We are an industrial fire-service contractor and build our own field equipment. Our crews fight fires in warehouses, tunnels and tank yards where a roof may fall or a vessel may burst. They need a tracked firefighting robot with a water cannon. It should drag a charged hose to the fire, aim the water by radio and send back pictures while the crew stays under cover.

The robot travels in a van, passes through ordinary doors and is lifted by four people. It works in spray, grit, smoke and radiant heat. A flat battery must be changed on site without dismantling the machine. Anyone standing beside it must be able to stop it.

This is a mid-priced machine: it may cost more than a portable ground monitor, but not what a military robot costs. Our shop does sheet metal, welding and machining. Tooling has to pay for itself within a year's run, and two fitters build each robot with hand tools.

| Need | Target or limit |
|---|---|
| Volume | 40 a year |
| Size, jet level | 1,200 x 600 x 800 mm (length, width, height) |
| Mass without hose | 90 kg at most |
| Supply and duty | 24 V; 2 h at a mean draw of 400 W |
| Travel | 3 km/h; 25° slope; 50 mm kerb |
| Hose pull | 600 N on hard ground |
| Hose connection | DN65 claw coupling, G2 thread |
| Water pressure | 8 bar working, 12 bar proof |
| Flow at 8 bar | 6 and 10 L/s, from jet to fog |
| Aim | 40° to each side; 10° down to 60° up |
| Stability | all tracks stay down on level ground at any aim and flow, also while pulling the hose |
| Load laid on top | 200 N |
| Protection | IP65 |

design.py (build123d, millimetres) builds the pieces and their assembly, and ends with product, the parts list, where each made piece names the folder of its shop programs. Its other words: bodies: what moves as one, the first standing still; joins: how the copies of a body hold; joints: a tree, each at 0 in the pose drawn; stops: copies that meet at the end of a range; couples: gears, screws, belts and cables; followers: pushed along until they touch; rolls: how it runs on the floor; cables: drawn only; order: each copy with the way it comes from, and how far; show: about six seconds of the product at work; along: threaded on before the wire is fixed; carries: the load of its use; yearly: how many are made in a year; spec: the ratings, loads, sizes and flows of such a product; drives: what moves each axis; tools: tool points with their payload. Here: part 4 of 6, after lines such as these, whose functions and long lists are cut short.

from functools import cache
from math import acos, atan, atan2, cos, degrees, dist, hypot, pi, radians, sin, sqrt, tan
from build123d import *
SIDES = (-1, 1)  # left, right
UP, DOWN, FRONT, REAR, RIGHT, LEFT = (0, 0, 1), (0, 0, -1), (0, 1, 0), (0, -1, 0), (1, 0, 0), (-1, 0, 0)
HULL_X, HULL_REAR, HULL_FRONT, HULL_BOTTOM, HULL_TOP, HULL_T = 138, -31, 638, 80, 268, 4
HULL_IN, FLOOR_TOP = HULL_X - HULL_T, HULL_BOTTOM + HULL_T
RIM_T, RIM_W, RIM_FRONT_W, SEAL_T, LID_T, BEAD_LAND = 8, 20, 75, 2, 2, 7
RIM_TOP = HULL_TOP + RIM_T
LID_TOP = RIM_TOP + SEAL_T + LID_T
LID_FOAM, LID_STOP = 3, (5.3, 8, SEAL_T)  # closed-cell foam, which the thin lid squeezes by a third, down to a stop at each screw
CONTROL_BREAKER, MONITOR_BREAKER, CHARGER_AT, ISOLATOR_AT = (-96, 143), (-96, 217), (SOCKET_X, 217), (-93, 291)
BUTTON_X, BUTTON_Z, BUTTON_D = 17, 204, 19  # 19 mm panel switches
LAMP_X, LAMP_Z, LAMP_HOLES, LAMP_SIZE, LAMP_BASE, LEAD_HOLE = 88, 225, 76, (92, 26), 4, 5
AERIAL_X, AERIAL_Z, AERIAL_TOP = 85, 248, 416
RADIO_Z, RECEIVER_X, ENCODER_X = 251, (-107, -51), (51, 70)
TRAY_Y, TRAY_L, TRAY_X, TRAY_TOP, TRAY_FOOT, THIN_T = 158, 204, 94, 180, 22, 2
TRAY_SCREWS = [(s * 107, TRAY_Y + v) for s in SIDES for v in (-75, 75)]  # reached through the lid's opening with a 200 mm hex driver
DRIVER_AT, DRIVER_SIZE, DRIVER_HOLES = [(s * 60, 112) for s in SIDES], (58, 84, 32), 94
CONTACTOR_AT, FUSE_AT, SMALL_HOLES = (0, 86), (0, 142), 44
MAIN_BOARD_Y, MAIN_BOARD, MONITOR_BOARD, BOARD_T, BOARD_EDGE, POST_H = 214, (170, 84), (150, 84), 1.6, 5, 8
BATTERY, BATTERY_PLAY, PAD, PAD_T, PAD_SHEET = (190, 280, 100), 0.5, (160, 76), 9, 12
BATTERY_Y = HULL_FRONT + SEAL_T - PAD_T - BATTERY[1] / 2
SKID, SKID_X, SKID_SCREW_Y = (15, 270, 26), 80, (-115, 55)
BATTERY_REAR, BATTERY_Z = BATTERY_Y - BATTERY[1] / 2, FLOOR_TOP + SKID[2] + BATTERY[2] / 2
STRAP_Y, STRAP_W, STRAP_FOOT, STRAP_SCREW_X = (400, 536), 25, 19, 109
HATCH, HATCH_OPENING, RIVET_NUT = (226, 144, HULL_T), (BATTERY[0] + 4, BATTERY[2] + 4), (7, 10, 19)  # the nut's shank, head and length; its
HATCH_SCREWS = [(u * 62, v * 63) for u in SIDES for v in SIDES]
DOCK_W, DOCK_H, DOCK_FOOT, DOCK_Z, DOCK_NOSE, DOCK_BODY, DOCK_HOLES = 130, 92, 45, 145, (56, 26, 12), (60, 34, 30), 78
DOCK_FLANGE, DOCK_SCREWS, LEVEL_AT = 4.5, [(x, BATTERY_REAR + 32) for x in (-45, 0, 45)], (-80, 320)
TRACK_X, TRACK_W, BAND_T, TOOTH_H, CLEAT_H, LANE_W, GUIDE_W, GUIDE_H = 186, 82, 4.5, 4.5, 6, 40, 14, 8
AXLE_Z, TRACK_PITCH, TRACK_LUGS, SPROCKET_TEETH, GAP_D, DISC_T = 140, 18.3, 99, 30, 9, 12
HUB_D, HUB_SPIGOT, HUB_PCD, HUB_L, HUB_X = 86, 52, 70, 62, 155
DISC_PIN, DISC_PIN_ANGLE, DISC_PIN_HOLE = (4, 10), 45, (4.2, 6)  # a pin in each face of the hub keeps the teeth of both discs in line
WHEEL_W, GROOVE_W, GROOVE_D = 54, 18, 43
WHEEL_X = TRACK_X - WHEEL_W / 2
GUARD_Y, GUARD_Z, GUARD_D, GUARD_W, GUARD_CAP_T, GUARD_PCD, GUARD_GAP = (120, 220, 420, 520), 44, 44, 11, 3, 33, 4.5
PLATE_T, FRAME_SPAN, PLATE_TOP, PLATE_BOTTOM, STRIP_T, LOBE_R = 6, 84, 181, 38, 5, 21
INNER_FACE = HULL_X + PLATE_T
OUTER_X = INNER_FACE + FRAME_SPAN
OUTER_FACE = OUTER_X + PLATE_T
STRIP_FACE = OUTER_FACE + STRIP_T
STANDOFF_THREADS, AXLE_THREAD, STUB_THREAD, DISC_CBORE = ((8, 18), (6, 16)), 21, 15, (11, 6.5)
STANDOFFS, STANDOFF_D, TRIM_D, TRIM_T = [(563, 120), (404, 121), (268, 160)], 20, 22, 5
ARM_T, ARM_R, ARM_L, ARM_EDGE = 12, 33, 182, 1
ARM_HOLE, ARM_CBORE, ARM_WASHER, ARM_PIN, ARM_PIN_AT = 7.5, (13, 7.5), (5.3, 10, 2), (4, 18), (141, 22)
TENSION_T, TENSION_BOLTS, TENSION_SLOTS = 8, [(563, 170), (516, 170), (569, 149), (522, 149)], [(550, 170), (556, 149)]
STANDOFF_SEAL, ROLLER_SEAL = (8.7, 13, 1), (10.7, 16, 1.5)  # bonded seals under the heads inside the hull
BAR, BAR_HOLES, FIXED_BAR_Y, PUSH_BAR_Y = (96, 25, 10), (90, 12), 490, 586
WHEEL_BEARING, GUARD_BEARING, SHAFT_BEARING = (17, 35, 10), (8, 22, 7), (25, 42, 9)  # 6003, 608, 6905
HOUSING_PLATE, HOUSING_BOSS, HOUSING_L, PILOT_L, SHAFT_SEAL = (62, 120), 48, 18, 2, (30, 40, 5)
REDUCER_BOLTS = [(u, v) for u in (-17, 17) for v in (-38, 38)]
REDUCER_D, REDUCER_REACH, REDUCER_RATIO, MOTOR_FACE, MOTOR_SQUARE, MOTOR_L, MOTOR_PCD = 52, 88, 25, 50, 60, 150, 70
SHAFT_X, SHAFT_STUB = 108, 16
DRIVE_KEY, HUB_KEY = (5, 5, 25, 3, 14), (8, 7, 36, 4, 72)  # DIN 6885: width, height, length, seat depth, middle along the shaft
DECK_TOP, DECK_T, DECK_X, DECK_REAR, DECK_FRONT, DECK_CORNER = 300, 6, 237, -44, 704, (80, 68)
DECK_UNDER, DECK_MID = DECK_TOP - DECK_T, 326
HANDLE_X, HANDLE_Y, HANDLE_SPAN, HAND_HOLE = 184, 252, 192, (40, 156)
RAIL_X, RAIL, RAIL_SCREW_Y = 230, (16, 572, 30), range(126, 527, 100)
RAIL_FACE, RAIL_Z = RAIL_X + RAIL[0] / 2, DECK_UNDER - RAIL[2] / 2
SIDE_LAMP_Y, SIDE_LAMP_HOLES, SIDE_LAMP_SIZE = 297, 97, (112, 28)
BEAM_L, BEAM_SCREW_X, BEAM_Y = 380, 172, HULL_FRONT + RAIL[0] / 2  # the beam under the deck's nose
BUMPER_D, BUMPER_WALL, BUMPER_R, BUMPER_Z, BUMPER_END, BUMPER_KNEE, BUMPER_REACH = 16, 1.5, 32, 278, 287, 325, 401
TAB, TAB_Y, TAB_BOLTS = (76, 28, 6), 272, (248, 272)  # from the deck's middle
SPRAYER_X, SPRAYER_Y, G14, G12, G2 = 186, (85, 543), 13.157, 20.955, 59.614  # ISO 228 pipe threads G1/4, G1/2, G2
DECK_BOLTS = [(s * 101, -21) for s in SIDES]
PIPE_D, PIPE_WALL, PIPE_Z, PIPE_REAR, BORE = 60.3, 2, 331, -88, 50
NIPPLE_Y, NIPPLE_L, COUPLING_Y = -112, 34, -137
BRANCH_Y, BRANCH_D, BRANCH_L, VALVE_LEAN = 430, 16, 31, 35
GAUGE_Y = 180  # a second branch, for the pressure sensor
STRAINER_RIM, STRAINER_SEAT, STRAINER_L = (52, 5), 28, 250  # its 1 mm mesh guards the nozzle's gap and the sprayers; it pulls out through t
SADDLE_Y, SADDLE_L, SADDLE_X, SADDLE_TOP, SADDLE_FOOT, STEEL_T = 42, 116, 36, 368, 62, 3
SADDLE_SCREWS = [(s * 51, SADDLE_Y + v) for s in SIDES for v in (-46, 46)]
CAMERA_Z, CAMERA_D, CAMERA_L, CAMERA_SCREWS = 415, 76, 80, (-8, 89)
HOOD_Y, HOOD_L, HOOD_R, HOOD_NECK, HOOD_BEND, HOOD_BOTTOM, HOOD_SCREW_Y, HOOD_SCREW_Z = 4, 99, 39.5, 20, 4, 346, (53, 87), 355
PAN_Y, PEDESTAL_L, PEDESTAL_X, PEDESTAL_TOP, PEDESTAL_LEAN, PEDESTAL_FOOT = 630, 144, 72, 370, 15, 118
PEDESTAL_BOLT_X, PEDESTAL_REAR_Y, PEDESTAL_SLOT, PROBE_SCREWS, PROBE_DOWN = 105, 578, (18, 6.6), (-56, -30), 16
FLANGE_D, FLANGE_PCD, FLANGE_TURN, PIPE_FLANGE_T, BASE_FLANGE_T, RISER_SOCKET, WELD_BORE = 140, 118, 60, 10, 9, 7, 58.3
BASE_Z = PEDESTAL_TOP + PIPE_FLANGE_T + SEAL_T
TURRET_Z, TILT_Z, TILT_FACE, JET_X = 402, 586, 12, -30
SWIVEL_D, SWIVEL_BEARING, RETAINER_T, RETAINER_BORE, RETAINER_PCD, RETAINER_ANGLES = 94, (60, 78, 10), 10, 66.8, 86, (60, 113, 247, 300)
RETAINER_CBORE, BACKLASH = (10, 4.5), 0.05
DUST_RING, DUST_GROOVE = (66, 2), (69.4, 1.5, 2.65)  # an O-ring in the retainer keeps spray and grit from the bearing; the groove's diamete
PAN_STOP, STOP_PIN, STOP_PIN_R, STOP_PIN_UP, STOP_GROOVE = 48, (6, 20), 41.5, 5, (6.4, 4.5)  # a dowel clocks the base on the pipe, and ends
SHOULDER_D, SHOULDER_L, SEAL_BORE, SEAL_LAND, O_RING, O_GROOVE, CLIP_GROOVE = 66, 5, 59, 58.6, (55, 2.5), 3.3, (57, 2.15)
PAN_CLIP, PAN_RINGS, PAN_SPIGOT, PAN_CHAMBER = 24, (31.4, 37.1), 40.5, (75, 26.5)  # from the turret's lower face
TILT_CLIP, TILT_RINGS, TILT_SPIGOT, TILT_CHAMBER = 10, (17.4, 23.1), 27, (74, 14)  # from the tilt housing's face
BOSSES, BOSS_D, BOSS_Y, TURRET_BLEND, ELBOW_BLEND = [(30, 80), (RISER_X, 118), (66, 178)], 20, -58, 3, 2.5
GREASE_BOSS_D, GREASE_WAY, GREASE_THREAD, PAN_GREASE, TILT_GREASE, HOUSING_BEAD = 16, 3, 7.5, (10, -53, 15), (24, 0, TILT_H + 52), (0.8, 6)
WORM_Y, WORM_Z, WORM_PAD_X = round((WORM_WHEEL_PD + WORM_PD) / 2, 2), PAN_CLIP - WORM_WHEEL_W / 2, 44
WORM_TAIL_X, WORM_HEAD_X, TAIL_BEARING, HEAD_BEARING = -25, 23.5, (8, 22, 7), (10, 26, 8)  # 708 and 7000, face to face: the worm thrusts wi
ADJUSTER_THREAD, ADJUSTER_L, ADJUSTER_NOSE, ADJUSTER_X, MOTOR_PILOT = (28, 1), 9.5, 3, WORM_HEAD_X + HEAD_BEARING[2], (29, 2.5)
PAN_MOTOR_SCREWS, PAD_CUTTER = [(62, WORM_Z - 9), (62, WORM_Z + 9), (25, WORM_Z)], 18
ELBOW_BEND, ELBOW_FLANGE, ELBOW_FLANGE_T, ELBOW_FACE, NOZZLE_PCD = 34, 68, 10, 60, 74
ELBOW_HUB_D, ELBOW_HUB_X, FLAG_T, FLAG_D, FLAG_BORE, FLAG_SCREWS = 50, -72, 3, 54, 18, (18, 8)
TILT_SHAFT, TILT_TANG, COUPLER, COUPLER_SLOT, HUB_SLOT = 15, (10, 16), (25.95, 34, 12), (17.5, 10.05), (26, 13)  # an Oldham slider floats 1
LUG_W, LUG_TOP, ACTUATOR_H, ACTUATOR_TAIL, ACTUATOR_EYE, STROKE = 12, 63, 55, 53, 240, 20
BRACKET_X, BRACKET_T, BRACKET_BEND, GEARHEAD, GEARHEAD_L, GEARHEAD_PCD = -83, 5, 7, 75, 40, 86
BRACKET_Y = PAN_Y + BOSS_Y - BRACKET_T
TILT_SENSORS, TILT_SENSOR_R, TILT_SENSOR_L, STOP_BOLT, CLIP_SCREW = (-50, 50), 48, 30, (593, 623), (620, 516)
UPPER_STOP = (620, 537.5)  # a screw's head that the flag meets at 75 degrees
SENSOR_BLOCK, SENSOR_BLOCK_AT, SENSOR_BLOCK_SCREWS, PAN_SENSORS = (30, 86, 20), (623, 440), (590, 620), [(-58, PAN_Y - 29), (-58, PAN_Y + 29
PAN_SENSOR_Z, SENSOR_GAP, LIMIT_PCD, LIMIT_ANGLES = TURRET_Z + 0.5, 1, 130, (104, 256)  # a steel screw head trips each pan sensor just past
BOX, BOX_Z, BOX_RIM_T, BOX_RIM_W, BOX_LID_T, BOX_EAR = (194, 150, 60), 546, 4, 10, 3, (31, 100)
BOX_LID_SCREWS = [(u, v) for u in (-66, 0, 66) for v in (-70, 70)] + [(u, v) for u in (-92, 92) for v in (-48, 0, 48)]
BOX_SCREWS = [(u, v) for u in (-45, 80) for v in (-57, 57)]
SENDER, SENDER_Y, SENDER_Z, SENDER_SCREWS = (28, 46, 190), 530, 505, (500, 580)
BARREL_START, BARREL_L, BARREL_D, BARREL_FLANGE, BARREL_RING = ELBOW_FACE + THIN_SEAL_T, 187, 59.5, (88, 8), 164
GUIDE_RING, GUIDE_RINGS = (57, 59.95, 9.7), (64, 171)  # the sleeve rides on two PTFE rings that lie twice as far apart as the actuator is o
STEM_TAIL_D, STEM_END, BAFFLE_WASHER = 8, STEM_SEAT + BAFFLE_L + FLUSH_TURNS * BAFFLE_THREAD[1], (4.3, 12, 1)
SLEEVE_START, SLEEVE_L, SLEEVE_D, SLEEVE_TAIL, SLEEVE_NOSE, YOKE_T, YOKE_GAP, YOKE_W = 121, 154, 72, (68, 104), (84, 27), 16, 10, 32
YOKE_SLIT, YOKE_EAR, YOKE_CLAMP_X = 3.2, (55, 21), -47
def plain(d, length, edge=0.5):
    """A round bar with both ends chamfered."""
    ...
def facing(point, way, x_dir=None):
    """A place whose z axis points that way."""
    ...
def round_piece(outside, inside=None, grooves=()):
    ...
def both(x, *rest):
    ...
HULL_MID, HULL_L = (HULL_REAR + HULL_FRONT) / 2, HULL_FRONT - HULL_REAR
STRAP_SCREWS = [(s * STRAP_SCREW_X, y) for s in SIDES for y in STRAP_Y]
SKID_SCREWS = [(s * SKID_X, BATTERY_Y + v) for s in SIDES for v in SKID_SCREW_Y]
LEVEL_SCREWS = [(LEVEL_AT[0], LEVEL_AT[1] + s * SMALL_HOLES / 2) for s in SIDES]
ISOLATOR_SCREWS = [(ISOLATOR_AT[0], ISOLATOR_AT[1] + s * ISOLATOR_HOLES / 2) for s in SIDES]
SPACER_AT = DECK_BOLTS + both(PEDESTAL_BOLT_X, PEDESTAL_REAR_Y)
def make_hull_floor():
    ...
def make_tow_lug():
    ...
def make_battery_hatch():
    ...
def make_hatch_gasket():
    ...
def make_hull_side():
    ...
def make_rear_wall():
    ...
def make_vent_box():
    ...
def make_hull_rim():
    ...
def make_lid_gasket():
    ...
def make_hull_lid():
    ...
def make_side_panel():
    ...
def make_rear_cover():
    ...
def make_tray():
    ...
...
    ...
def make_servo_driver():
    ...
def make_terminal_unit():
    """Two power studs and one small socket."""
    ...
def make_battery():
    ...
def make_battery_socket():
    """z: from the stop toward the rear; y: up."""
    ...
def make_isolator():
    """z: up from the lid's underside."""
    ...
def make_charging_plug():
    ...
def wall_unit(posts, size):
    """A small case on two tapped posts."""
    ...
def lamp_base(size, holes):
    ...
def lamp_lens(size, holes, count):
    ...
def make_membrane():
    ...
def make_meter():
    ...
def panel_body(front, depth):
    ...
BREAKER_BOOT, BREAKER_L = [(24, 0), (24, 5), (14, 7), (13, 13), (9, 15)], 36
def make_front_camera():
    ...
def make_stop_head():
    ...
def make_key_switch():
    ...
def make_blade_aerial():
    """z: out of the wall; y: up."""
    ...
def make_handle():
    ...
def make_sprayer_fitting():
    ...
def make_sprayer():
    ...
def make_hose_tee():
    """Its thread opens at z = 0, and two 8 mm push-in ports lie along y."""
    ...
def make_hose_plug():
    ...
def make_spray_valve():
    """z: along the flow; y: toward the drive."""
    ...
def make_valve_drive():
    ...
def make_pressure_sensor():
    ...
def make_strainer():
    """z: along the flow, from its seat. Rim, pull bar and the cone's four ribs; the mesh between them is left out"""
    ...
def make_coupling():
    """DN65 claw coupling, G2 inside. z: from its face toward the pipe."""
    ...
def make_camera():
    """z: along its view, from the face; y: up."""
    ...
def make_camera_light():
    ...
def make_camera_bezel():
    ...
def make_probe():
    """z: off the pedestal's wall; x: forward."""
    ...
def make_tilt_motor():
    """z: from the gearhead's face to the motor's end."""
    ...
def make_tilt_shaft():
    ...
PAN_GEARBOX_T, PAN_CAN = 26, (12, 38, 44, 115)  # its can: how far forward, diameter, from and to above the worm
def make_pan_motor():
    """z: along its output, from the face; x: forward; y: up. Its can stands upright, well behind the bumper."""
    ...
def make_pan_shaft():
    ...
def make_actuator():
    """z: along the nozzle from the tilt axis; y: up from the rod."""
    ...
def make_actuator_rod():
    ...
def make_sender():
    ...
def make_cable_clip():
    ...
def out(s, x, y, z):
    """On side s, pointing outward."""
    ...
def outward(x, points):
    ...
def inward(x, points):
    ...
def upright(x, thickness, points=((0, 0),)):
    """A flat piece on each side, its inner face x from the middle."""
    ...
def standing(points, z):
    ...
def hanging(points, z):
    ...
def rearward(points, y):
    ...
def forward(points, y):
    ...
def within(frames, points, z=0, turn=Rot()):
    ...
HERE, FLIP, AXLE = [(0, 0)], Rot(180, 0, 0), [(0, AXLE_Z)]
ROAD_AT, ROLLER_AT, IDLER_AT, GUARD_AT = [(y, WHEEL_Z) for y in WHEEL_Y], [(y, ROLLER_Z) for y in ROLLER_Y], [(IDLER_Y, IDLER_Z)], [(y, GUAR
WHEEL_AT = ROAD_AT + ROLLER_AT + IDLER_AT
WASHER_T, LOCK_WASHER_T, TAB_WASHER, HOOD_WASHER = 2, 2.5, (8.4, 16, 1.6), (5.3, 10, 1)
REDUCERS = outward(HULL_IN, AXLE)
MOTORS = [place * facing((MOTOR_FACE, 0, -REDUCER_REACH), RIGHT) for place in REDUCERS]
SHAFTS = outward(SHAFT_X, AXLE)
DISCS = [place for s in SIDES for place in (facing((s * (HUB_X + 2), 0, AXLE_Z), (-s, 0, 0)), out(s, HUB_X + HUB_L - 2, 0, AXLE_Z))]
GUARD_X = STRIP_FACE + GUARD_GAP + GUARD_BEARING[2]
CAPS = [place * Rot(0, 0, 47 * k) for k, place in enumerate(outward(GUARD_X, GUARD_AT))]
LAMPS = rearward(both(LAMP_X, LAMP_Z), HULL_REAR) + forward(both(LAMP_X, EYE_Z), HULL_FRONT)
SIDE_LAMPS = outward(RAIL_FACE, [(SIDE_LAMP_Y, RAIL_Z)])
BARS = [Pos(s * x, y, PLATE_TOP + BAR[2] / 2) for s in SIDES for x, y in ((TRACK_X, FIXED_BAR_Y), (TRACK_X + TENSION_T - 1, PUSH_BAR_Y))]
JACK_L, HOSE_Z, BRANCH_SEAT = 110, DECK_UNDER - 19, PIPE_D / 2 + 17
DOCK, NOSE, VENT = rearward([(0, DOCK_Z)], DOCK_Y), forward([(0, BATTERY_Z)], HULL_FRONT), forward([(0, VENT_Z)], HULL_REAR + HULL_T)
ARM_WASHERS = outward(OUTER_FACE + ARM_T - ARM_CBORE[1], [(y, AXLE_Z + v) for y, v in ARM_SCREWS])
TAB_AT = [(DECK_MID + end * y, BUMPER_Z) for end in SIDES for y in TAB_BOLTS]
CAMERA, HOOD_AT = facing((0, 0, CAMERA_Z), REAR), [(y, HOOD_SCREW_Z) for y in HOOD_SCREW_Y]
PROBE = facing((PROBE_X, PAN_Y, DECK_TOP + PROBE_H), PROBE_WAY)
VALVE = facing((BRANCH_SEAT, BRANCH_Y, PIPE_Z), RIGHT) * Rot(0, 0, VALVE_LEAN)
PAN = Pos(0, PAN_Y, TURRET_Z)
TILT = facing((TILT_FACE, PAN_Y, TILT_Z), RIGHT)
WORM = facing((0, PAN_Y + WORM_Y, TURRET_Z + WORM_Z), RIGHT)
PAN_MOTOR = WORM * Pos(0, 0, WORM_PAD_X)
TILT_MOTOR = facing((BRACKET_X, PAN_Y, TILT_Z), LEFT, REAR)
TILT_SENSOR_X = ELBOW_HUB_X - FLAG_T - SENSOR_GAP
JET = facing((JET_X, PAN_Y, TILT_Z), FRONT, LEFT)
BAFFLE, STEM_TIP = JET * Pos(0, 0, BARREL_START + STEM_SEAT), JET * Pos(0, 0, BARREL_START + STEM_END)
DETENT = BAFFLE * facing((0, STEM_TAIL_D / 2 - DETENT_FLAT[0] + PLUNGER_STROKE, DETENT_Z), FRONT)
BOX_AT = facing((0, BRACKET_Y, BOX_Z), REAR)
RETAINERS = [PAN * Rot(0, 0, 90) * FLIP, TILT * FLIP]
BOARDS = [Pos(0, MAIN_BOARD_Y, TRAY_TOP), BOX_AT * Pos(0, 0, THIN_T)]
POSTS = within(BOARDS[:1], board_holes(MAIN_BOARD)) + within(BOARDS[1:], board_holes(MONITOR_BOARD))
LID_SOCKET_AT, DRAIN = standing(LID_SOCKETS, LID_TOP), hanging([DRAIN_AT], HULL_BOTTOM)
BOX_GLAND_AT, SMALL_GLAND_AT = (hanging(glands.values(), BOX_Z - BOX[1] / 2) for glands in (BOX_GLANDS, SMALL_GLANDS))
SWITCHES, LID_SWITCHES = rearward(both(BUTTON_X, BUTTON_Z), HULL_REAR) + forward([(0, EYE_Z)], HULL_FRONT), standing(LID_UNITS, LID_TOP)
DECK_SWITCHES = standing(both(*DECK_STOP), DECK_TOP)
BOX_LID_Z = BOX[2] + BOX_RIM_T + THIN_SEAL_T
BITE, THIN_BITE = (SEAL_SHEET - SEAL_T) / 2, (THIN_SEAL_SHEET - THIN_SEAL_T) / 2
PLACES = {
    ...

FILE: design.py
    "Isolator": standing([ISOLATOR_AT], LID_TOP - LID_T), "Isolator screw": standing(ISOLATOR_SCREWS, LID_TOP),
    "Switch nut": within(SWITCHES, HERE, -HULL_T, FLIP) + within(LID_SWITCHES, HERE, -LID_T, FLIP) + within(DECK_SWITCHES, HERE, -DECK_T, FLIP),
    "Lamp": LAMPS, "Lamp lens": within(LAMPS, HERE, LAMP_BASE), "Side lamp": SIDE_LAMPS, "Side lamp lens": within(SIDE_LAMPS, HERE, LAMP_BASE),
    "Lamp screw": within(LAMPS, both(LAMP_HOLES / 2, 0), LAMP_BASE), "Side lamp screw": within(SIDE_LAMPS, both(SIDE_LAMP_HOLES / 2, 0), LAMP_BASE),
    "Blade aerial": rearward(both(AERIAL_X, AERIAL_Z), HULL_REAR), "Aerial nut": forward(both(AERIAL_X, AERIAL_Z), HULL_REAR + HULL_T),
    "Receiver": forward([(sum(RECEIVER_X) / 2, RADIO_Z)], HULL_REAR + HULL_T), "Video encoder": forward([(sum(ENCODER_X) / 2, RADIO_Z)], HULL_REAR + HULL_T),
    "Radio screw": rearward([(x, RADIO_Z) for x in RECEIVER_X + ENCODER_X], HULL_REAR),
    "Tray": [Pos(0, TRAY_Y, FLOOR_TOP)], "Floor screw": standing(TRAY_SCREWS + STRAP_SCREWS, FLOOR_TOP + THIN_T),
    "Servo driver": standing(DRIVER_AT, TRAY_TOP), "Contactor": standing([CONTACTOR_AT], TRAY_TOP), "Main fuse": standing([FUSE_AT], TRAY_TOP), "Unit screw": standing(UNIT_SCREWS, TRAY_TOP + 3),
    "Unit nut": hanging(UNIT_SCREWS, TRAY_TOP - THIN_T),
    "Board post": within(POSTS, HERE, -THIN_T), "Main board": within(BOARDS[:1], HERE, POST_H), "Monitor board": within(BOARDS[1:], HERE, POST_H), "Board screw": within(POSTS, HERE, POST_H + BOARD_T),
    "Battery": [Pos(0, BATTERY_Y, BATTERY_Z)], "Battery strap": [Pos(0, y, FLOOR_TOP) for y in STRAP_Y], "Battery rail": standing(both(SKID_X, BATTERY_Y), FLOOR_TOP + SKID[2] / 2),
    "Battery rail screw": standing(SKID_SCREWS, FLOOR_TOP + SKID[2]), "Battery stop": [Pos()], "Battery socket": DOCK, "Socket screw": within(DOCK, both(DOCK_HOLES / 2, 0), DOCK_FLANGE),
    "Inclinometer": standing([LEVEL_AT], FLOOR_TOP), "Foot screw": standing(DOCK_SCREWS, FLOOR_TOP + HULL_T) + standing(LEVEL_SCREWS, FLOOR_TOP + 3),
    "Hatch nut": within(NOSE, HATCH_SCREWS), "Battery hatch": within(NOSE, HERE, SEAL_T), "Hatch gasket": within(NOSE, HERE, SEAL_T - LID_FOAM), "Battery pad": within(NOSE, HERE, SEAL_T - PAD_SHEET),
    "Hatch screw": within(NOSE, HATCH_SCREWS, SEAL_T + HATCH[2]),
    "Socket": LID_SOCKET_AT, "Plug": LID_SOCKET_AT, "Cable gland": BOX_GLAND_AT, "Gland insert": BOX_GLAND_AT[1:2], "Small gland": SMALL_GLAND_AT,
    "Gland nut": within(LID_SOCKET_AT, HERE, -LID_T, FLIP) + within(BOX_GLAND_AT, HERE, -THIN_T, FLIP), "Small gland nut": within(SMALL_GLAND_AT, HERE, -THIN_T, FLIP),

    "Reducer": REDUCERS, "Reducer output": REDUCERS, "Reducer input": within(MOTORS, HERE, -MOTOR_FACE), "Drive motor": MOTORS, "Motor rotor": MOTORS, "Motor screw": within(MOTORS, MOTOR_BOLTS, 7),
    "Bearing housing": REDUCERS, "Housing screw": within(REDUCERS, REDUCER_BOLTS, HULL_T + PLATE_T), "Shaft seal": within(REDUCERS, HERE, HOUSING_L - SHAFT_SEAL[2]),
    "Shaft bearing inner": within(REDUCERS, HERE, PILOT_L), "Shaft bearing outer": within(REDUCERS, HERE, PILOT_L), "Drive shaft": SHAFTS,
    "Drive key": [place * facing((SHAFT_STUB / 2 - DRIVE_KEY[3], 0, DRIVE_KEY[4]), RIGHT, UP) for place in SHAFTS],
    "Hub key": [place * facing((SHAFT_BEARING[0] / 2 - HUB_KEY[3], 0, HUB_KEY[4]), RIGHT, UP) for place in SHAFTS],
    "Sprocket hub": outward(HUB_X, AXLE), "Sprocket disc": DISCS, "Disc screw": within(DISCS, HUB_HOLES, DISC_T - DISC_CBORE[1]), "Disc pin": within(DISCS, HUB_PINS[:1], -DISC_PIN[1] / 2),
    "Hub bearing inner": outward(HUB_X + HUB_L - WHEEL_BEARING[2], AXLE), "Hub bearing outer": outward(HUB_X + HUB_L - WHEEL_BEARING[2], AXLE), "Stub axle": outward(HUB_X + HUB_L - WHEEL_BEARING[2], AXLE),
    "Left arm": [facing((-OUTER_FACE, 0, AXLE_Z), LEFT, REAR)], "Right arm": [out(1, OUTER_FACE, 0, AXLE_Z)], "Stub screw": outward(OUTER_FACE + ARM_T, AXLE),
    "Arm washer": ARM_WASHERS, "Arm screw": within(ARM_WASHERS, HERE, ARM_WASHER[2]), "Arm pin": outward(OUTER_FACE + ARM_T, [(ARM_PIN_AT[0], AXLE_Z + ARM_PIN_AT[1])]),

    "Track": [facing((s * TRACK_X, 0, 0), RIGHT) for s in SIDES], "Inner plate": upright(HULL_X, PLATE_T), "Outer plate": upright(OUTER_X, PLATE_T),
    "Axle strip": upright(OUTER_FACE, STRIP_T, ROAD_AT[1::3]), "Standoff": outward(INNER_FACE, STANDOFFS), "Standoff screw": inward(HULL_IN - STANDOFF_SEAL[2], STANDOFFS),
    "Standoff seal": inward(HULL_IN, STANDOFFS), "Roller seal": inward(HULL_IN, ROLLER_AT),
    "Trim washer": outward(OUTER_FACE, STANDOFFS), "Trim screw": outward(OUTER_FACE + TRIM_T, STANDOFFS),
    "Road wheel": outward(WHEEL_X, ROAD_AT), "Top roller": outward(WHEEL_X, ROLLER_AT), "Idler": outward(WHEEL_X, IDLER_AT),
    **{f"Wheel bearing {part}": outward(WHEEL_X, WHEEL_AT) + outward(WHEEL_X + WHEEL_W - WHEEL_BEARING[2], WHEEL_AT) for part in ("inner", "outer")},
    "Wheel axle": outward(INNER_FACE, ROAD_AT + ROLLER_AT), "Idler axle": outward(INNER_FACE + TENSION_T, IDLER_AT),
    "Wheel spacer": outward(WHEEL_X + WHEEL_W, ROAD_AT + ROLLER_AT), "Idler spacer": outward(WHEEL_X + WHEEL_W, IDLER_AT),
    "Inner axle bolt": inward(HULL_X, ROAD_AT) + inward(HULL_IN - ROLLER_SEAL[2], ROLLER_AT), "Idler bolt": inward(INNER_FACE, IDLER_AT),
    "Axle washer": (WASHERS := outward(STRIP_FACE, ROAD_AT) + outward(OUTER_FACE, ROLLER_AT) + outward(OUTER_FACE + TENSION_T, IDLER_AT)), "Axle bolt": within(WASHERS, HERE, WASHER_T),
    "Tension plate": upright(INNER_FACE, TENSION_T) + upright(OUTER_FACE, TENSION_T), "Blind nut": inward(HULL_IN, TENSION_BOLTS), "Tension sleeve": outward(INNER_FACE + TENSION_T, TENSION_BOLTS),
    "Lock washer": outward(OUTER_FACE + TENSION_T, TENSION_BOLTS), "Tension bolt": outward(OUTER_FACE + TENSION_T + LOCK_WASHER_T, TENSION_BOLTS),
    "Tension bar": BARS, "Bar screw": within(BARS, BAR_SCREWS, BAR[2] / 2),
    "Jack screw": rearward(both(TRACK_X, PLATE_TOP + BAR[2] / 2), PUSH_BAR_Y - BAR[1] / 2 - JACK_L), "Jack nut": rearward(both(TRACK_X, PLATE_TOP + BAR[2] / 2), FIXED_BAR_Y - BAR[1] / 2),
    "Guard roller": within(CAPS, HERE, -GUARD_W), "Guard cap": CAPS, "Cap screw": within(CAPS, GUARD_HOLES, GUARD_CAP_T),
    **{f"Guard bearing {part}": outward(STRIP_FACE + GUARD_GAP, GUARD_AT) for part in ("inner", "outer")},
    "Guard spacer": outward(STRIP_FACE, GUARD_AT) + outward(GUARD_X, GUARD_AT), "Guard bolt": outward(GUARD_X + GUARD_GAP, GUARD_AT), "Guard nut": inward(OUTER_X, GUARD_AT),

    "Deck": standing(HERE, DECK_UNDER), "Deck rail": standing(both(RAIL_X, DECK_MID), RAIL_Z), "Deck beam": [Pos(0, BEAM_Y, RAIL_Z)], "Rail screw": standing(RAIL_SCREWS, DECK_TOP),
    "Deck spacer": standing(SPACER_AT, RIM_TOP), "Deck bolt": standing(DECK_BOLTS, DECK_TOP) + standing(both(PEDESTAL_BOLT_X, PEDESTAL_REAR_Y), DECK_TOP + STEEL_T),
    "Pedestal screw": standing(both(PEDESTAL_BOLT_X, BEAM_Y), DECK_TOP + STEEL_T),
    "Bumper": [Pos(0, DECK_MID, BUMPER_Z) * Rot(0, 0, angle) for angle in (180, 0)], "Tab washer": outward(RAIL_FACE + TAB[2], TAB_AT), "Tab bolt": outward(RAIL_FACE + TAB[2] + TAB_WASHER[2], TAB_AT),
    "Bumper tab": [facing((s * RAIL_FACE, DECK_MID + end * TAB_Y, BUMPER_Z), (s, 0, 0), (0, end, 0)) for end in SIDES for s in SIDES],
    "Handle": standing(both(HANDLE_X, HANDLE_Y), DECK_UNDER), "Handle screw": standing(HANDLE_SCREWS, DECK_TOP),
    "Sprayer fitting": standing(SPRAYERS, DECK_TOP), "Sprayer": standing(SPRAYERS, DECK_TOP + 23), "Hose tee": standing(SPRAYERS, DECK_UNDER), "Hose plug": forward([(-SPRAYER_X, HOSE_Z)], SPRAYER_Y[1] + 20),
    "Deck pipe": [facing((0, PAN_Y, PIPE_Z), FRONT, LEFT)], "Riser": [Pos(0, PAN_Y, PIPE_Z)], "Pedestal": [Pos(0, PAN_Y, DECK_TOP)], "Pipe flange": [Pos(0, PAN_Y, PEDESTAL_TOP)],
    "Inlet nipple": forward([(0, PIPE_Z)], NIPPLE_Y), "Branch nipple": [out(1, PIPE_D / 2 - 3, y, PIPE_Z) for y in (BRANCH_Y, GAUGE_Y)], "Spray valve": [VALVE], "Valve drive": [VALVE],
    "Pressure sensor": [out(1, BRANCH_SEAT, GAUGE_Y, PIPE_Z)], "Strainer": forward([(0, PIPE_Z)], NIPPLE_Y + STRAINER_SEAT),
    "Pedestal rib": forward([(0, DECK_TOP)], PAN_Y - STEEL_T / 2) + rearward([(0, DECK_TOP)], PAN_Y + STEEL_T / 2),
    "Coupling": forward([(0, PIPE_Z)], COUPLING_Y), "Coupling seal": forward([(0, PIPE_Z)], COUPLING_Y - 1),
    "Saddle": [Pos(0, SADDLE_Y, DECK_TOP)], "Saddle end": rearward([(0, DECK_TOP)], SADDLE_Y - SADDLE_L / 2) + forward([(0, DECK_TOP)], SADDLE_Y + SADDLE_L / 2), "Saddle screw": standing(SADDLE_SCREWS, DECK_TOP + STEEL_T),
    "Camera": [CAMERA], "Camera light": [CAMERA], "Camera bezel": within([CAMERA], HERE, -2), "Camera screw": standing([(0, y) for y in CAMERA_SCREWS], SADDLE_TOP + 3),
    "Camera hood": [Pos(0, HOOD_Y, CAMERA_Z)], "Hood washer": outward(SADDLE_X + THIN_T, HOOD_AT), "Hood screw": outward(SADDLE_X + THIN_T + HOOD_WASHER[2], HOOD_AT), "Weld nut": inward(SADDLE_X - STEEL_T, HOOD_AT),

    "Temperature probe": [PROBE], "Probe screw": within([PROBE], [(y, 0) for y in PROBE_SCREWS], 2),

    "Flange gasket": [Pos(0, PAN_Y, BASE_Z - SEAL_T - BITE)], "Pan base": [BASE := Pos(0, PAN_Y, BASE_Z)],
    "Limit screw": within([BASE], LIMIT_SCREWS, PAN_SENSOR_Z - SENSOR_GAP - HEX_HEAD[4][1] - BASE_Z), "Limit nut": within([BASE], LIMIT_SCREWS, BASE_FLANGE_T),
    "Flange washer": within([BASE], TAPPED_BOLTS + THROUGH_BOLTS, BASE_FLANGE_T), "Flange bolt": within([BASE], TAPPED_BOLTS, BASE_FLANGE_T + WASHER_T), "Flange nut": within([BASE], THROUGH_BOLTS, BASE_FLANGE_T + WASHER_T),
    "Through bolt": within([BASE], THROUGH_BOLTS, PEDESTAL_TOP - STEEL_T - BASE_Z, FLIP), "Stop pin": within([BASE], STOP_PIN_AT, BASE_FLANGE_T + STOP_PIN_UP - STOP_PIN[1]),
    "Grease plug": [PAN * facing(PAN_GREASE, REAR), PAN * Pos(TILT_GREASE)], "Dust seal": within(RETAINERS, HERE, DUST_GROOVE[1] + DUST_GROOVE[2] / 2), "Worm adjuster": within([WORM], HERE, ADJUSTER_X),
    "Retainer": RETAINERS, "Retainer screw": within(RETAINERS, RETAINER_HOLES, RETAINER_T - RETAINER_CBORE[1]), "Swivel bearing inner": [PAN, TILT], "Swivel bearing outer": [PAN, TILT],
    "Circlip": [PAN * Pos(0, 0, PAN_CLIP), TILT * Pos(0, 0, TILT_CLIP)], "Swivel seal": [PAN * Pos(0, 0, z) for z in PAN_RINGS] + [TILT * Pos(0, 0, z) for z in TILT_RINGS],
    "Worm wheel": [PAN * Pos(0, 0, WORM_Z) * Rot(0, 0, 90)], "Turret": [PAN], "Worm": [WORM * Rot(0, 0, 180)],
    **{f"Worm tail {part}": within([WORM], HERE, WORM_TAIL_X) for part in ("inner", "outer")}, **{f"Worm head {part}": within([WORM], HERE, WORM_HEAD_X) for part in ("inner", "outer")},
    "Pan motor": [PAN_MOTOR], "Pan motor shaft": [PAN_MOTOR], "Pan motor screw": within([PAN_MOTOR], [(y - WORM_Y, z - WORM_Z) for y, z in PAN_MOTOR_SCREWS], PAN_GEARBOX_T),
    "Outlet elbow": [Pos(0, PAN_Y, TILT_Z)], "Tilt flag": [FLAG := facing((ELBOW_HUB_X - FLAG_T, PAN_Y, TILT_Z), RIGHT)], "Flag screw": within([FLAG], FLAG_HOLES, 0, FLIP),
    "Head bracket": [Pos()], "Bracket screw": rearward([(x, TURRET_Z + z) for x, z in BOSSES], BRACKET_Y),
    "Tilt motor": [TILT_MOTOR], "Tilt motor shaft": [TILT_MOTOR], "Tilt motor screw": within([TILT_MOTOR], GEARHEAD_SCREWS, GEARHEAD_L), "Tilt coupler": within([FLAG], HERE, FLAG_T + (HUB_SLOT[1] - COUPLER[2]) / 2),
    "Tilt sensor": [facing((TILT_SENSOR_X, PAN_Y + u, TILT_Z + v), LEFT) for u, v in TILT_SENSOR_AT], "Sensor nut": [facing((BRACKET_X, PAN_Y + u, TILT_Z + v), LEFT) for u, v in TILT_SENSOR_AT],
    "Stop bolt": [facing((BRACKET_X - WASHER_T, *STOP_BOLT), LEFT)], "Stop washer": [facing((BRACKET_X, *STOP_BOLT), LEFT)], "Stop nut": [facing((BRACKET_X + BRACKET_T, *STOP_BOLT), RIGHT)],
    "Upper stop screw": [facing((BRACKET_X + BRACKET_T, *UPPER_STOP), RIGHT)], "Cable clip": [CLIP := facing((BRACKET_X, *CLIP_SCREW), LEFT)], "Clip screw": within([CLIP], HERE, 1.5),
    "Sensor block": [Pos(SENSOR_BLOCK_X, *SENSOR_BLOCK_AT)], "Block screw": [facing((BRACKET_X, y, SENSOR_BLOCK_AT[1]), LEFT) for y in SENSOR_BLOCK_SCREWS],
    "Pan sensor": standing(PAN_SENSORS, PAN_SENSOR_Z), "Pan sensor nut": standing(PAN_SENSORS, SENSOR_BLOCK_AT[1] + SENSOR_BLOCK[2] / 2),
    "Control box": [BOX_AT], "Box rim": within([BOX_AT], HERE, BOX[2]), "Box gasket": within([BOX_AT], HERE, BOX[2] + BOX_RIM_T - THIN_BITE), "Box lid": within([BOX_AT], HERE, BOX_LID_Z),
    "Box screw": within([BOX_AT], BOX_SCREWS, THIN_T), "Box lid screw": within([BOX_AT], BOX_LID_SCREWS, BOX_LID_Z + BOX_LID_T),
    "Video sender": [Pos((BOX[0] + SENDER[0]) / 2, SENDER_Y, SENDER_Z)], "Sender screw": [facing((BOX[0] / 2 - THIN_T, SENDER_Y, z), LEFT) for z in SENDER_SCREWS],
    "Nozzle gasket": within([JET], HERE, ELBOW_FACE - THIN_BITE), "Nozzle barrel": within([JET], HERE, BARREL_START), "Nozzle screw": within([JET], NOZZLE_BOLTS, BARREL_START + BARREL_FLANGE[1]),
    "Spider": within([JET], HERE, BARREL_START), "Baffle stem": within([JET], HERE, BARREL_START), "Baffle": [BAFFLE], "Plunger": [DETENT], "Plunger ball": [DETENT],
    "Baffle washer": [STEM_TIP], "Baffle screw": within([STEM_TIP], HERE, BAFFLE_WASHER[2]),
    "Guide ring": [JET * Pos(0, 0, BARREL_START + z) for z in GUIDE_RINGS],
    "Sleeve seal": within([JET], HERE, BARREL_START + BARREL_RING), "Spray sleeve": within([JET], HERE, SLEEVE_START), "Sleeve yoke": within([JET], HERE, ACTUATOR_EYE - YOKE_T / 2),
    "Actuator": [ACTUATOR := JET * Pos(0, ACTUATOR_H, 0)], "Actuator rod": [ACTUATOR],
    "Tail screw": [ACTUATOR * facing((LUG_W / 2 + 8, 0, ACTUATOR_TAIL), RIGHT)], "Yoke screw": [ACTUATOR * facing((YOKE_W / 2, 0, ACTUATOR_EYE), RIGHT)],
    "Clamp screw": [JET * facing((YOKE_CLAMP_X, YOKE_EAR[1] / 2, ACTUATOR_EYE), FRONT)],
}

SCREWS = {
    "Lid screw": ("ISO4762", 5, 12), "Panel screw": ("ISO7380", 4, 6), "Cover screw": ("ISO4762", 4, 10), "Lamp screw": ("ISO10642", 3, 8), "Side lamp screw": ("ISO10642", 3, 12),
    "Radio screw": ("ISO10642", 4, 12), "Floor screw": ("ISO4762", 4, 6), "Unit screw": ("ISO4762", 4, 10), "Board screw": ("ISO4762", 3, 6), "Motor screw": ("ISO4762", 4, 16),
    "Housing screw": ("ISO10642", 6, 20), "Disc screw": ("ISO4762", 6, 20), "Stub screw": ("ISO10642", 8, 25), "Arm screw": ("ISO4762", 5, 12), "Standoff screw": ("ISO4762", 8, 25),
    "Trim screw": ("ISO10642", 6, 25), "Inner axle bolt": ("ISO4017", 10, 25), "Axle bolt": ("ISO4017", 10, 25), "Idler bolt": ("ISO7380", 10, 25),
    "Tension bolt": ("ISO4017", 8, 120), "Bar screw": ("ISO4762", 3, 16), "Limit screw": ("ISO4017", 4, 12),
    "Jack screw": ("ISO4017", 6, JACK_L), "Cap screw": ("ISO10642", 3, 10), "Guard bolt": ("ISO4017", 8, 40), "Rail screw": ("ISO4762", 5, 16), "Deck bolt": ("ISO4762", 6, 35),
    "Pedestal screw": ("ISO4762", 6, 25), "Tab bolt": ("ISO4017", 8, 20), "Handle screw": ("ISO4762", 4, 16), "Saddle screw": ("ISO4762", 6, 10),
    "Camera screw": ("ISO4762", 3, 6), "Hood screw": ("ISO4762", 5, 10), "Probe screw": ("ISO4762", 3, 5), "Flange bolt": ("ISO4017", 10, 25), "Retainer screw": ("ISO4762", 4, 12),
    "Through bolt": ("ISO4017", 10, 35), "Upper stop screw": ("ISO4762", 6, 6),
    "Pan motor screw": ("ISO4762", 4, 35), "Flag screw": ("ISO10642", 4, 10), "Bracket screw": ("ISO10642", 6, 16), "Tilt motor screw": ("ISO4762", 5, 45), "Stop bolt": ("ISO4017", 10, 16),
    "Clip screw": ("ISO4762", 4, 6), "Block screw": ("ISO4762", 6, 16), "Box screw": ("ISO4762", 4, 6), "Box lid screw": ("ISO10642", 3, 8), "Sender screw": ("ISO4762", 4, 8),
    "Nozzle screw": ("ISO4762", 6, 20), "Tail screw": ("ISO4762", 6, 30), "Yoke screw": ("ISO4762", 6, 30), "Clamp screw": ("ISO4762", 5, 20), "Baffle screw": ("ISO7380", 4, 8),
    "Earth screw": ("ISO7380", 4, 8), "Isolator screw": ("ISO7380", 4, 8), "Battery rail screw": ("ISO10642", 5, 30), "Socket screw": ("ISO4762", 4, 8), "Foot screw": ("ISO4762", 4, 8), "Hatch screw": ("ISO7380", 5, 16),
}


def copies(name, piece=None):
    return [place * (screw(*SCREWS[name]) if piece is None else piece) for place in PLACES[name]]


if __name__ == "__main__":
    assembly = Compound(children=[
        *copies("Hull floor", make_hull_floor()),  # Hull floor
        *copies("Hull side", make_hull_side()),  # Hull side
        *copies("Rear wall", make_rear_wall()),  # Rear wall
        *copies("Hull rim", make_hull_rim()),  # Hull rim
        *copies("Lid gasket", make_lid_gasket()),  # Lid gasket
        *copies("Lid stop", ring(*LID_STOP)),  # Lid stop
        *copies("Hull lid", make_hull_lid()),  # Hull lid
        *copies("Lid screw"),  # Lid screw
        *copies("Drain", make_drain()),  # Drain
        *copies("Drain nut", nut(12, 15, 3)),  # Drain nut
        *copies("Side panel", make_side_panel()),  # Side panel
        *copies("Panel screw"),  # Panel screw
        *copies("Earth screw"),  # Earth screw
        *copies("Tow lug", make_tow_lug()),  # Tow lug
        *copies("Rear cover", make_rear_cover()),  # Rear cover
        *copies("Cover screw"),  # Cover screw
        *copies("Vent box", make_vent_box()),  # Vent box
        *copies("Vent membrane", make_membrane()),  # Vent membrane
        *copies("Battery meter", make_meter()),  # Battery meter
        *copies("Stop button", panel_body([(24, 0), (24, 10)], 38)),  # Stop button
        *copies("Stop head", make_stop_head()),  # Stop head
        *copies("Key switch", make_key_switch()),  # Key switch
        *copies("Charging socket", panel_body([(26, 0), (26, 8), (23, 10)], 22)),  # Charging socket
        *copies("Charging plug", make_charging_plug()),  # Charging plug
        *copies("Control breaker", panel_body(BREAKER_BOOT, BREAKER_L)),  # Control breaker
        *copies("Monitor breaker", panel_body(BREAKER_BOOT, BREAKER_L)),  # Monitor breaker
        *copies("Isolator", make_isolator()),  # Isolator
        *copies("Isolator screw"),  # Isolator screw
        *copies("Front camera", make_front_camera()),  # Front camera
        *copies("Switch nut", nut(BUTTON_D, 22, 3)),  # Switch nut
        *copies("Lamp", lamp_base(LAMP_SIZE, LAMP_HOLES)),  # Lamp
        *copies("Lamp lens", lamp_lens(LAMP_SIZE, LAMP_HOLES, 4)),  # Lamp lens
        *copies("Side lamp", lamp_base(SIDE_LAMP_SIZE, SIDE_LAMP_HOLES)),  # Side lamp
        *copies("Side lamp lens", lamp_lens(SIDE_LAMP_SIZE, SIDE_LAMP_HOLES, 6)),  # Side lamp lens
        *copies("Lamp screw"),  # Lamp screw
        *copies("Side lamp screw"),  # Side lamp screw
        *copies("Blade aerial", make_blade_aerial()),  # Blade aerial
        *copies("Aerial nut", nut(8, 11, 3)),  # Aerial nut
        *copies("Receiver", wall_unit(RECEIVER_X, (66, 26, 16))),  # Receiver
        *copies("Video encoder", wall_unit(ENCODER_X, (38, 26, 30))),  # Video encoder
        *copies("Radio screw"),  # Radio screw
        *copies("Tray", make_tray()),  # Tray
        *copies("Floor screw"),  # Floor screw
        *copies("Servo driver", make_servo_driver()),  # Servo driver
        *copies("Contactor", make_terminal_unit()),  # Contactor
        *copies("Main fuse", make_terminal_unit()),  # Main fuse
        *copies("Unit screw"),  # Unit screw
        *copies("Unit nut", nut(4, 7, 3.2)),  # Unit nut
        *copies("Board post", make_board_post()),  # Board post
        *copies("Main board", make_main_board()),  # Main board
        *copies("Monitor board", make_monitor_board()),  # Monitor board
        *copies("Board screw"),  # Board screw
        *copies("Battery pad", make_battery_pad()),  # Battery pad
        *copies("Battery", make_battery()),  # Battery
        *copies("Battery strap", make_battery_strap()),  # Battery strap
        *copies("Battery rail", make_battery_rail()),  # Battery rail
        *copies("Battery rail screw"),  # Battery rail screw
        *copies("Battery stop", make_battery_stop()),  # Battery stop
        *copies("Battery socket", make_battery_socket()),  # Battery socket
        *copies("Socket screw"),  # Socket screw
        *copies("Inclinometer", eared_unit((36, 30, 16), SMALL_HOLES, 14)),  # Inclinometer
        *copies("Foot screw"),  # Foot screw
        *copies("Hatch nut", make_rivet_nut()),  # Hatch nut
        *copies("Battery hatch", make_battery_hatch()),  # Battery hatch
        *copies("Hatch gasket", make_hatch_gasket()),  # Hatch gasket
        *copies("Hatch screw"),  # Hatch screw
        *copies("Socket", make_socket()),  # Socket
        *copies("Plug", make_plug()),  # Plug
        *copies("Cable gland", gland(16, 19, 21.2, 25, 10)),  # Cable gland
        *copies("Gland insert", make_gland_insert()),  # Gland insert
        *copies("Small gland", gland(12, 15, 16.7, 22, 6.5)),  # Small gland
        *copies("Small gland nut", nut(12, 15, 3)),  # Small gland nut
        *copies("Gland nut", nut(16, 19, 3)),  # Gland nut
        *copies("Reducer", make_reducer()),  # Reducer
        *copies("Reducer output", make_reducer_output()),  # Reducer output
        *copies("Reducer input", make_reducer_input()),  # Reducer input
        *copies("Drive motor", make_drive_motor()),  # Drive motor
        *copies("Motor rotor", make_motor_rotor()),  # Motor rotor
        *copies("Motor screw"),  # Motor screw
        *copies("Bearing housing", make_bearing_housing()),  # Bearing housing
        *copies("Housing screw"),  # Housing screw
        *copies("Shaft seal", ring(*SHAFT_SEAL)),  # Shaft seal
        *copies("Shaft bearing inner", inner_ring(SHAFT_BEARING)),  # Shaft bearing inner
        *copies("Shaft bearing outer", outer_ring(SHAFT_BEARING)),  # Shaft bearing outer
        *copies("Drive shaft", make_drive_shaft()),  # Drive shaft
        *copies("Drive key", parallel_key(DRIVE_KEY)),  # Drive key
        *copies("Hub key", parallel_key(HUB_KEY)),  # Hub key
        *copies("Sprocket hub", make_sprocket_hub()),  # Sprocket hub
        *copies("Sprocket disc", make_sprocket_disc()),  # Sprocket disc
        *copies("Disc screw"),  # Disc screw
        *copies("Disc pin", make_spring_pin()),  # Disc pin
        *copies("Hub bearing inner", inner_ring(WHEEL_BEARING)),  # Hub bearing inner
        *copies("Hub bearing outer", outer_ring(WHEEL_BEARING)),  # Hub bearing outer
        *copies("Stub axle", make_stub_axle()),  # Stub axle
        *copies("Left arm", make_left_arm()),  # Left arm
        *copies("Right arm", make_right_arm()),  # Right arm
        *copies("Stub screw"),  # Stub screw
        *copies("Arm screw"),  # Arm screw
        *copies("Arm washer", ring(*ARM_WASHER)),  # Arm washer
        *copies("Arm pin", make_arm_pin()),  # Arm pin
        *copies("Track", make_track()),  # Track
        *copies("Inner plate", make_inner_plate()),  # Inner plate
        *copies("Outer plate", make_outer_plate()),  # Outer plate
        *copies("Axle strip", make_axle_strip()),  # Axle strip
        *copies("Standoff", make_standoff()),  # Standoff
        *copies("Standoff screw"),  # Standoff screw
        *copies("Standoff seal", ring(*STANDOFF_SEAL)),  # Standoff seal
        *copies("Roller seal", ring(*ROLLER_SEAL)),  # Roller seal
        *copies("Trim washer", make_trim_washer()),  # Trim washer
        *copies("Trim screw"),  # Trim screw
        *copies("Road wheel", make_road_wheel()),  # Road wheel
        *copies("Top roller", make_top_roller()),  # Top roller
        *copies("Idler", make_idler()),  # Idler
        *copies("Wheel bearing inner", inner_ring(WHEEL_BEARING)),  # Wheel bearing inner
        *copies("Wheel bearing outer", outer_ring(WHEEL_BEARING)),  # Wheel bearing outer
        *copies("Wheel axle", make_wheel_axle()),  # Wheel axle
        *copies("Idler axle", make_idler_axle()),  # Idler axle
        *copies("Wheel spacer", make_wheel_spacer()),  # Wheel spacer
        *copies("Idler spacer", make_idler_spacer()),  # Idler spacer
        *copies("Inner axle bolt"),  # Inner axle bolt
        *copies("Idler bolt"),  # Idler bolt
        *copies("Axle washer", ring(10.5, 20, WASHER_T)),  # Axle washer
        *copies("Axle bolt"),  # Axle bolt
        *copies("Tension plate", make_tension_plate()),  # Tension plate
        *copies("Blind nut", make_blind_nut()),  # Blind nut
        *copies("Tension sleeve", make_tension_sleeve()),  # Tension sleeve
        *copies("Lock washer", ring(8.7, 16.6, LOCK_WASHER_T)),  # Lock washer
        *copies("Tension bolt"),  # Tension bolt
        *copies("Tension bar", make_tension_bar()),  # Tension bar
        *copies("Bar screw"),  # Bar screw
        *copies("Jack screw"),  # Jack screw
        *copies("Jack nut", nut(6, 10, 5.2)),  # Jack nut
        *copies("Guard roller", make_guard_roller()),  # Guard roller
        *copies("Guard cap", make_guard_cap()),  # Guard cap
        *copies("Cap screw"),  # Cap screw
        *copies("Guard bearing inner", inner_ring(GUARD_BEARING)),  # Guard bearing inner
        *copies("Guard bearing outer", outer_ring(GUARD_BEARING)),  # Guard bearing outer
        *copies("Guard spacer", make_guard_spacer()),  # Guard spacer
        *copies("Guard bolt"),  # Guard bolt
        *copies("Guard nut", make_guard_nut()),  # Guard nut
        *copies("Deck", make_deck()),  # Deck
        *copies("Deck rail", make_deck_rail()),  # Deck rail
        *copies("Deck beam", make_deck_beam()),  # Deck beam
        *copies("Rail screw"),  # Rail screw
        *copies("Deck spacer", make_deck_spacer()),  # Deck spacer
        *copies("Deck bolt"),  # Deck bolt
        *copies("Pedestal screw"),  # Pedestal screw
        *copies("Bumper", make_bumper()),  # Bumper
        *copies("Tab bolt"),  # Tab bolt
        *copies("Tab washer", ring(*TAB_WASHER)),  # Tab washer
        *copies("Bumper tab", make_bumper_tab()),  # Bumper tab
        *copies("Handle", make_handle()),  # Handle
        *copies("Handle screw"),  # Handle screw
        *copies("Sprayer fitting", make_sprayer_fitting()),  # Sprayer fitting
        *copies("Sprayer", make_sprayer()),  # Sprayer
        *copies("Hose tee", make_hose_tee()),  # Hose tee
        *copies("Hose plug", make_hose_plug()),  # Hose plug
        *copies("Deck pipe", make_deck_pipe()),  # Deck pipe
        *copies("Riser", make_riser()),  # Riser
        *copies("Pedestal", make_pedestal()),  # Pedestal
        *copies("Pedestal rib", make_pedestal_rib()),  # Pedestal rib
        *copies("Pipe flange", make_pipe_flange()),  # Pipe flange
        *copies("Inlet nipple", make_inlet_nipple()),  # Inlet nipple
        *copies("Branch nipple", make_branch_nipple()),  # Branch nipple
        *copies("Spray valve", make_spray_valve()),  # Spray valve
        *copies("Valve drive", make_valve_drive()),  # Valve drive
        *copies("Pressure sensor", make_pressure_sensor()),  # Pressure sensor
        *copies("Strainer", make_strainer()),  # Strainer
        *copies("Coupling", make_coupling()),  # Coupling
        *copies("Coupling seal", ring(65, 83, 8)),  # Coupling seal
        *copies("Saddle", make_saddle()),  # Saddle
        *copies("Saddle end", make_saddle_end()),  # Saddle end
        *copies("Saddle screw"),  # Saddle screw
        *copies("Camera", make_camera()),  # Camera
        *copies("Camera light", make_camera_light()),  # Camera light
        *copies("Camera bezel", make_camera_bezel()),  # Camera bezel
        *copies("Camera screw"),  # Camera screw
        *copies("Camera hood", make_camera_hood()),  # Camera hood
        *copies("Hood screw"),  # Hood screw
        *copies("Hood washer", ring(*HOOD_WASHER)),  # Hood washer
        *copies("Weld nut", make_weld_nut()),  # Weld nut
        *copies("Temperature probe", make_probe()),  # Temperature probe
        *copies("Probe screw"),  # Probe screw
        *copies("Flange gasket", make_flange_gasket()),  # Flange gasket
        *copies("Pan base", make_pan_base()),  # Pan base
        *copies("Limit screw"),  # Limit screw
        *copies("Limit nut", nut(4, 7, 3.2)),  # Limit nut
        *copies("Flange washer", ring(10.5, 20, WASHER_T)),  # Flange washer
        *copies("Flange bolt"),  # Flange bolt
        *copies("Through bolt"),  # Through bolt
        *copies("Flange nut", nut(10, 16, 8.4)),  # Flange nut
        *copies("Stop pin", round_piece(plain(*STOP_PIN, 0.6))),  # Stop pin
        *copies("Grease plug", make_grease_plug()),  # Grease plug
        *copies("Retainer", make_retainer()),  # Retainer
        *copies("Retainer screw"),  # Retainer screw
        *copies("Swivel bearing inner", inner_ring(SWIVEL_BEARING)),  # Swivel bearing inner
        *copies("Swivel bearing outer", outer_ring(SWIVEL_BEARING)),  # Swivel bearing outer
        *copies("Circlip", make_circlip()),  # Circlip
        *copies("Swivel seal", o_ring(*O_RING)),  # Swivel seal
        *copies("Dust seal", o_ring(*DUST_RING)),  # Dust seal
        *copies("Worm wheel", make_worm_wheel()),  # Worm wheel
        *copies("Turret", make_turret()),  # Turret
        *copies("Worm", make_worm()),  # Worm
        *copies("Worm tail inner", inner_ring(TAIL_BEARING)),  # Worm tail inner
        *copies("Worm tail outer", outer_ring(TAIL_BEARING)),  # Worm tail outer
        *copies("Worm head inner", inner_ring(HEAD_BEARING)),  # Worm head inner
        *copies("Worm head outer", outer_ring(HEAD_BEARING)),  # Worm head outer
        *copies("Worm adjuster", make_worm_adjuster()),  # Worm adjuster
        *copies("Pan motor", make_pan_motor()),  # Pan motor
        *copies("Pan motor shaft", make_pan_shaft()),  # Pan motor shaft
        *copies("Pan motor screw"),  # Pan motor screw
        *copies("Outlet elbow", make_outlet_elbow()),  # Outlet elbow
        *copies("Tilt flag", make_tilt_flag()),  # Tilt flag
        *copies("Flag screw"),  # Flag screw
        *copies("Head bracket", make_head_bracket()),  # Head bracket
        *copies("Bracket screw"),  # Bracket screw
        *copies("Tilt motor", make_tilt_motor()),  # Tilt motor
        *copies("Tilt motor shaft", make_tilt_shaft()),  # Tilt motor shaft
        *copies("Tilt motor screw"),  # Tilt motor screw
        *copies("Tilt coupler", make_tilt_coupler()),  # Tilt coupler
        *copies("Upper stop screw"),  # Upper stop screw
        *copies("Tilt sensor", round_piece(plain(8, TILT_SENSOR_L))),  # Tilt sensor
        *copies("Sensor nut", nut(8, 11, 3)),  # Sensor nut
        *copies("Stop bolt"),  # Stop bolt
        *copies("Stop washer", ring(10.5, 20, WASHER_T)),  # Stop washer
        *copies("Stop nut", nut(10, 16, 8.4)),  # Stop nut
        *copies("Cable clip", make_cable_clip()),  # Cable clip
        *copies("Clip screw"),  # Clip screw
        *copies("Sensor block", make_sensor_block()),  # Sensor block
        *copies("Block screw"),  # Block screw
        *copies("Pan sensor", round_piece([(4, 0), (4, 27), (5, 28), (5, 54)])),  # Pan sensor
        *copies("Pan sensor nut", nut(5, 8, 2.5)),  # Pan sensor nut
        *copies("Control box", make_control_box()),  # Control box
        *copies("Box rim", make_box_rim()),  # Box rim
        *copies("Box gasket", make_box_gasket()),  # Box gasket
        *copies("Box lid", make_box_lid()),  # Box lid
        *copies("Box screw"),  # Box screw
        *copies("Box lid screw"),  # Box lid screw
        *copies("Video sender", make_sender()),  # Video sender
        *copies("Sender screw"),  # Sender screw
        *copies("Nozzle gasket", make_nozzle_gasket()),  # Nozzle gasket
        *copies("Nozzle barrel", make_nozzle_barrel()),  # Nozzle barrel
        *copies("Nozzle screw"),  # Nozzle screw
        *copies("Spider", make_spider()),  # Spider
        *copies("Baffle stem", make_baffle_stem()),  # Baffle stem
        *copies("Baffle", make_baffle()),  # Baffle
        *copies("Plunger", make_plunger()),  # Plunger
        *copies("Plunger ball", make_plunger_ball()),  # Plunger ball
        *copies("Baffle washer", ring(*BAFFLE_WASHER)),  # Baffle washer
        *copies("Baffle screw"),  # Baffle screw
        *copies("Sleeve seal", o_ring(*O_RING)),  # Sleeve seal
        *copies("Guide ring", make_guide_ring()),  # Guide ring
        *copies("Spray sleeve", make_spray_sleeve()),  # Spray sleeve
        *copies("Sleeve yoke", make_sleeve_yoke()),  # Sleeve yoke
        *copies("Actuator", make_actuator()),  # Actuator
        *copies("Actuator rod", make_actuator_rod()),  # Actuator rod

        *copies("Tail screw"),  # Tail screw
        *copies("Yoke screw"),  # Yoke screw
        *copies("Clamp screw"),  # Clamp screw
    ])


# ---- The product ----
def every(*names):
    return [f"{name}-{k + 1}" for name in names for k in range(len(PLACES[name]))]


def one(name, k=0):
    return f"{name}-{k + 1}"


def part_of(name, k, parts=2):
    """The k-th of so many equal shares of a piece's copies."""
    share = len(PLACES[name]) // parts
    return every(name)[k * share:(k + 1) * share]


def share(k, *names, parts=2):
    return [copy for name in names for copy in part_of(name, k, parts)]


def place_of(copy):
    name, _, number = copy.rpartition("-")
    return PLACES[name][int(number) - 1]


def put(names, way, travel, **more):
    return [{"put": [names] if isinstance(names, str) else names, "from": list(way), "travel": travel, **more}]


def along(names, travel, sign=1):
    """Each copy comes in along its own z axis."""
    ways = {}
    for copy in every(names) if isinstance(names, str) else names:
        ways.setdefault(tuple(round(sign * v, 4) + 0.0 for v in place_of(copy).z_axis.direction), []).append(copy)
    return [step for way, some in ways.items() for step in put(some, way, travel)]


def across(names, travel):
    """Each copy comes in from its own side of the robot."""
    names = every(names) if isinstance(names, str) else names
    return [step for s in SIDES for step in put([c for c in names if s * place_of(c).position.X > 0], (s, 0, 0), travel)]


def drive_in(name, names=None):
    return along(names or name, SCREWS[name][2] + 12)


def by_way_of(names, travel, via, outside):
    """Each copy comes from outside to a free point, and from there onto its own axis."""
    steps = []
    for copy in every(names) if isinstance(names, str) else names:
        first = place_of(copy).z_axis.direction * travel
        steps.append({"put": [copy], "path": [[round(v, 2) for v in move] for move in (first, Vector(via) - place_of(copy).position - first, outside)]})
    return steps


def from_hull(names, travel):
    return by_way_of(names, travel, (0, HULL_MID, 200), (0, 0, 150))


def group(name, *steps):
    first = [steps[0]] if isinstance(steps[0], str) else steps[0]
    return [{"group": name, "steps": [{"put": first}] + [step for some in steps[1:] for step in some]}]


def thread(male, d, pitch, start, end):
    return {"male": male, "d": d, "pitch": pitch, "from": list(start), "to": list(end)}
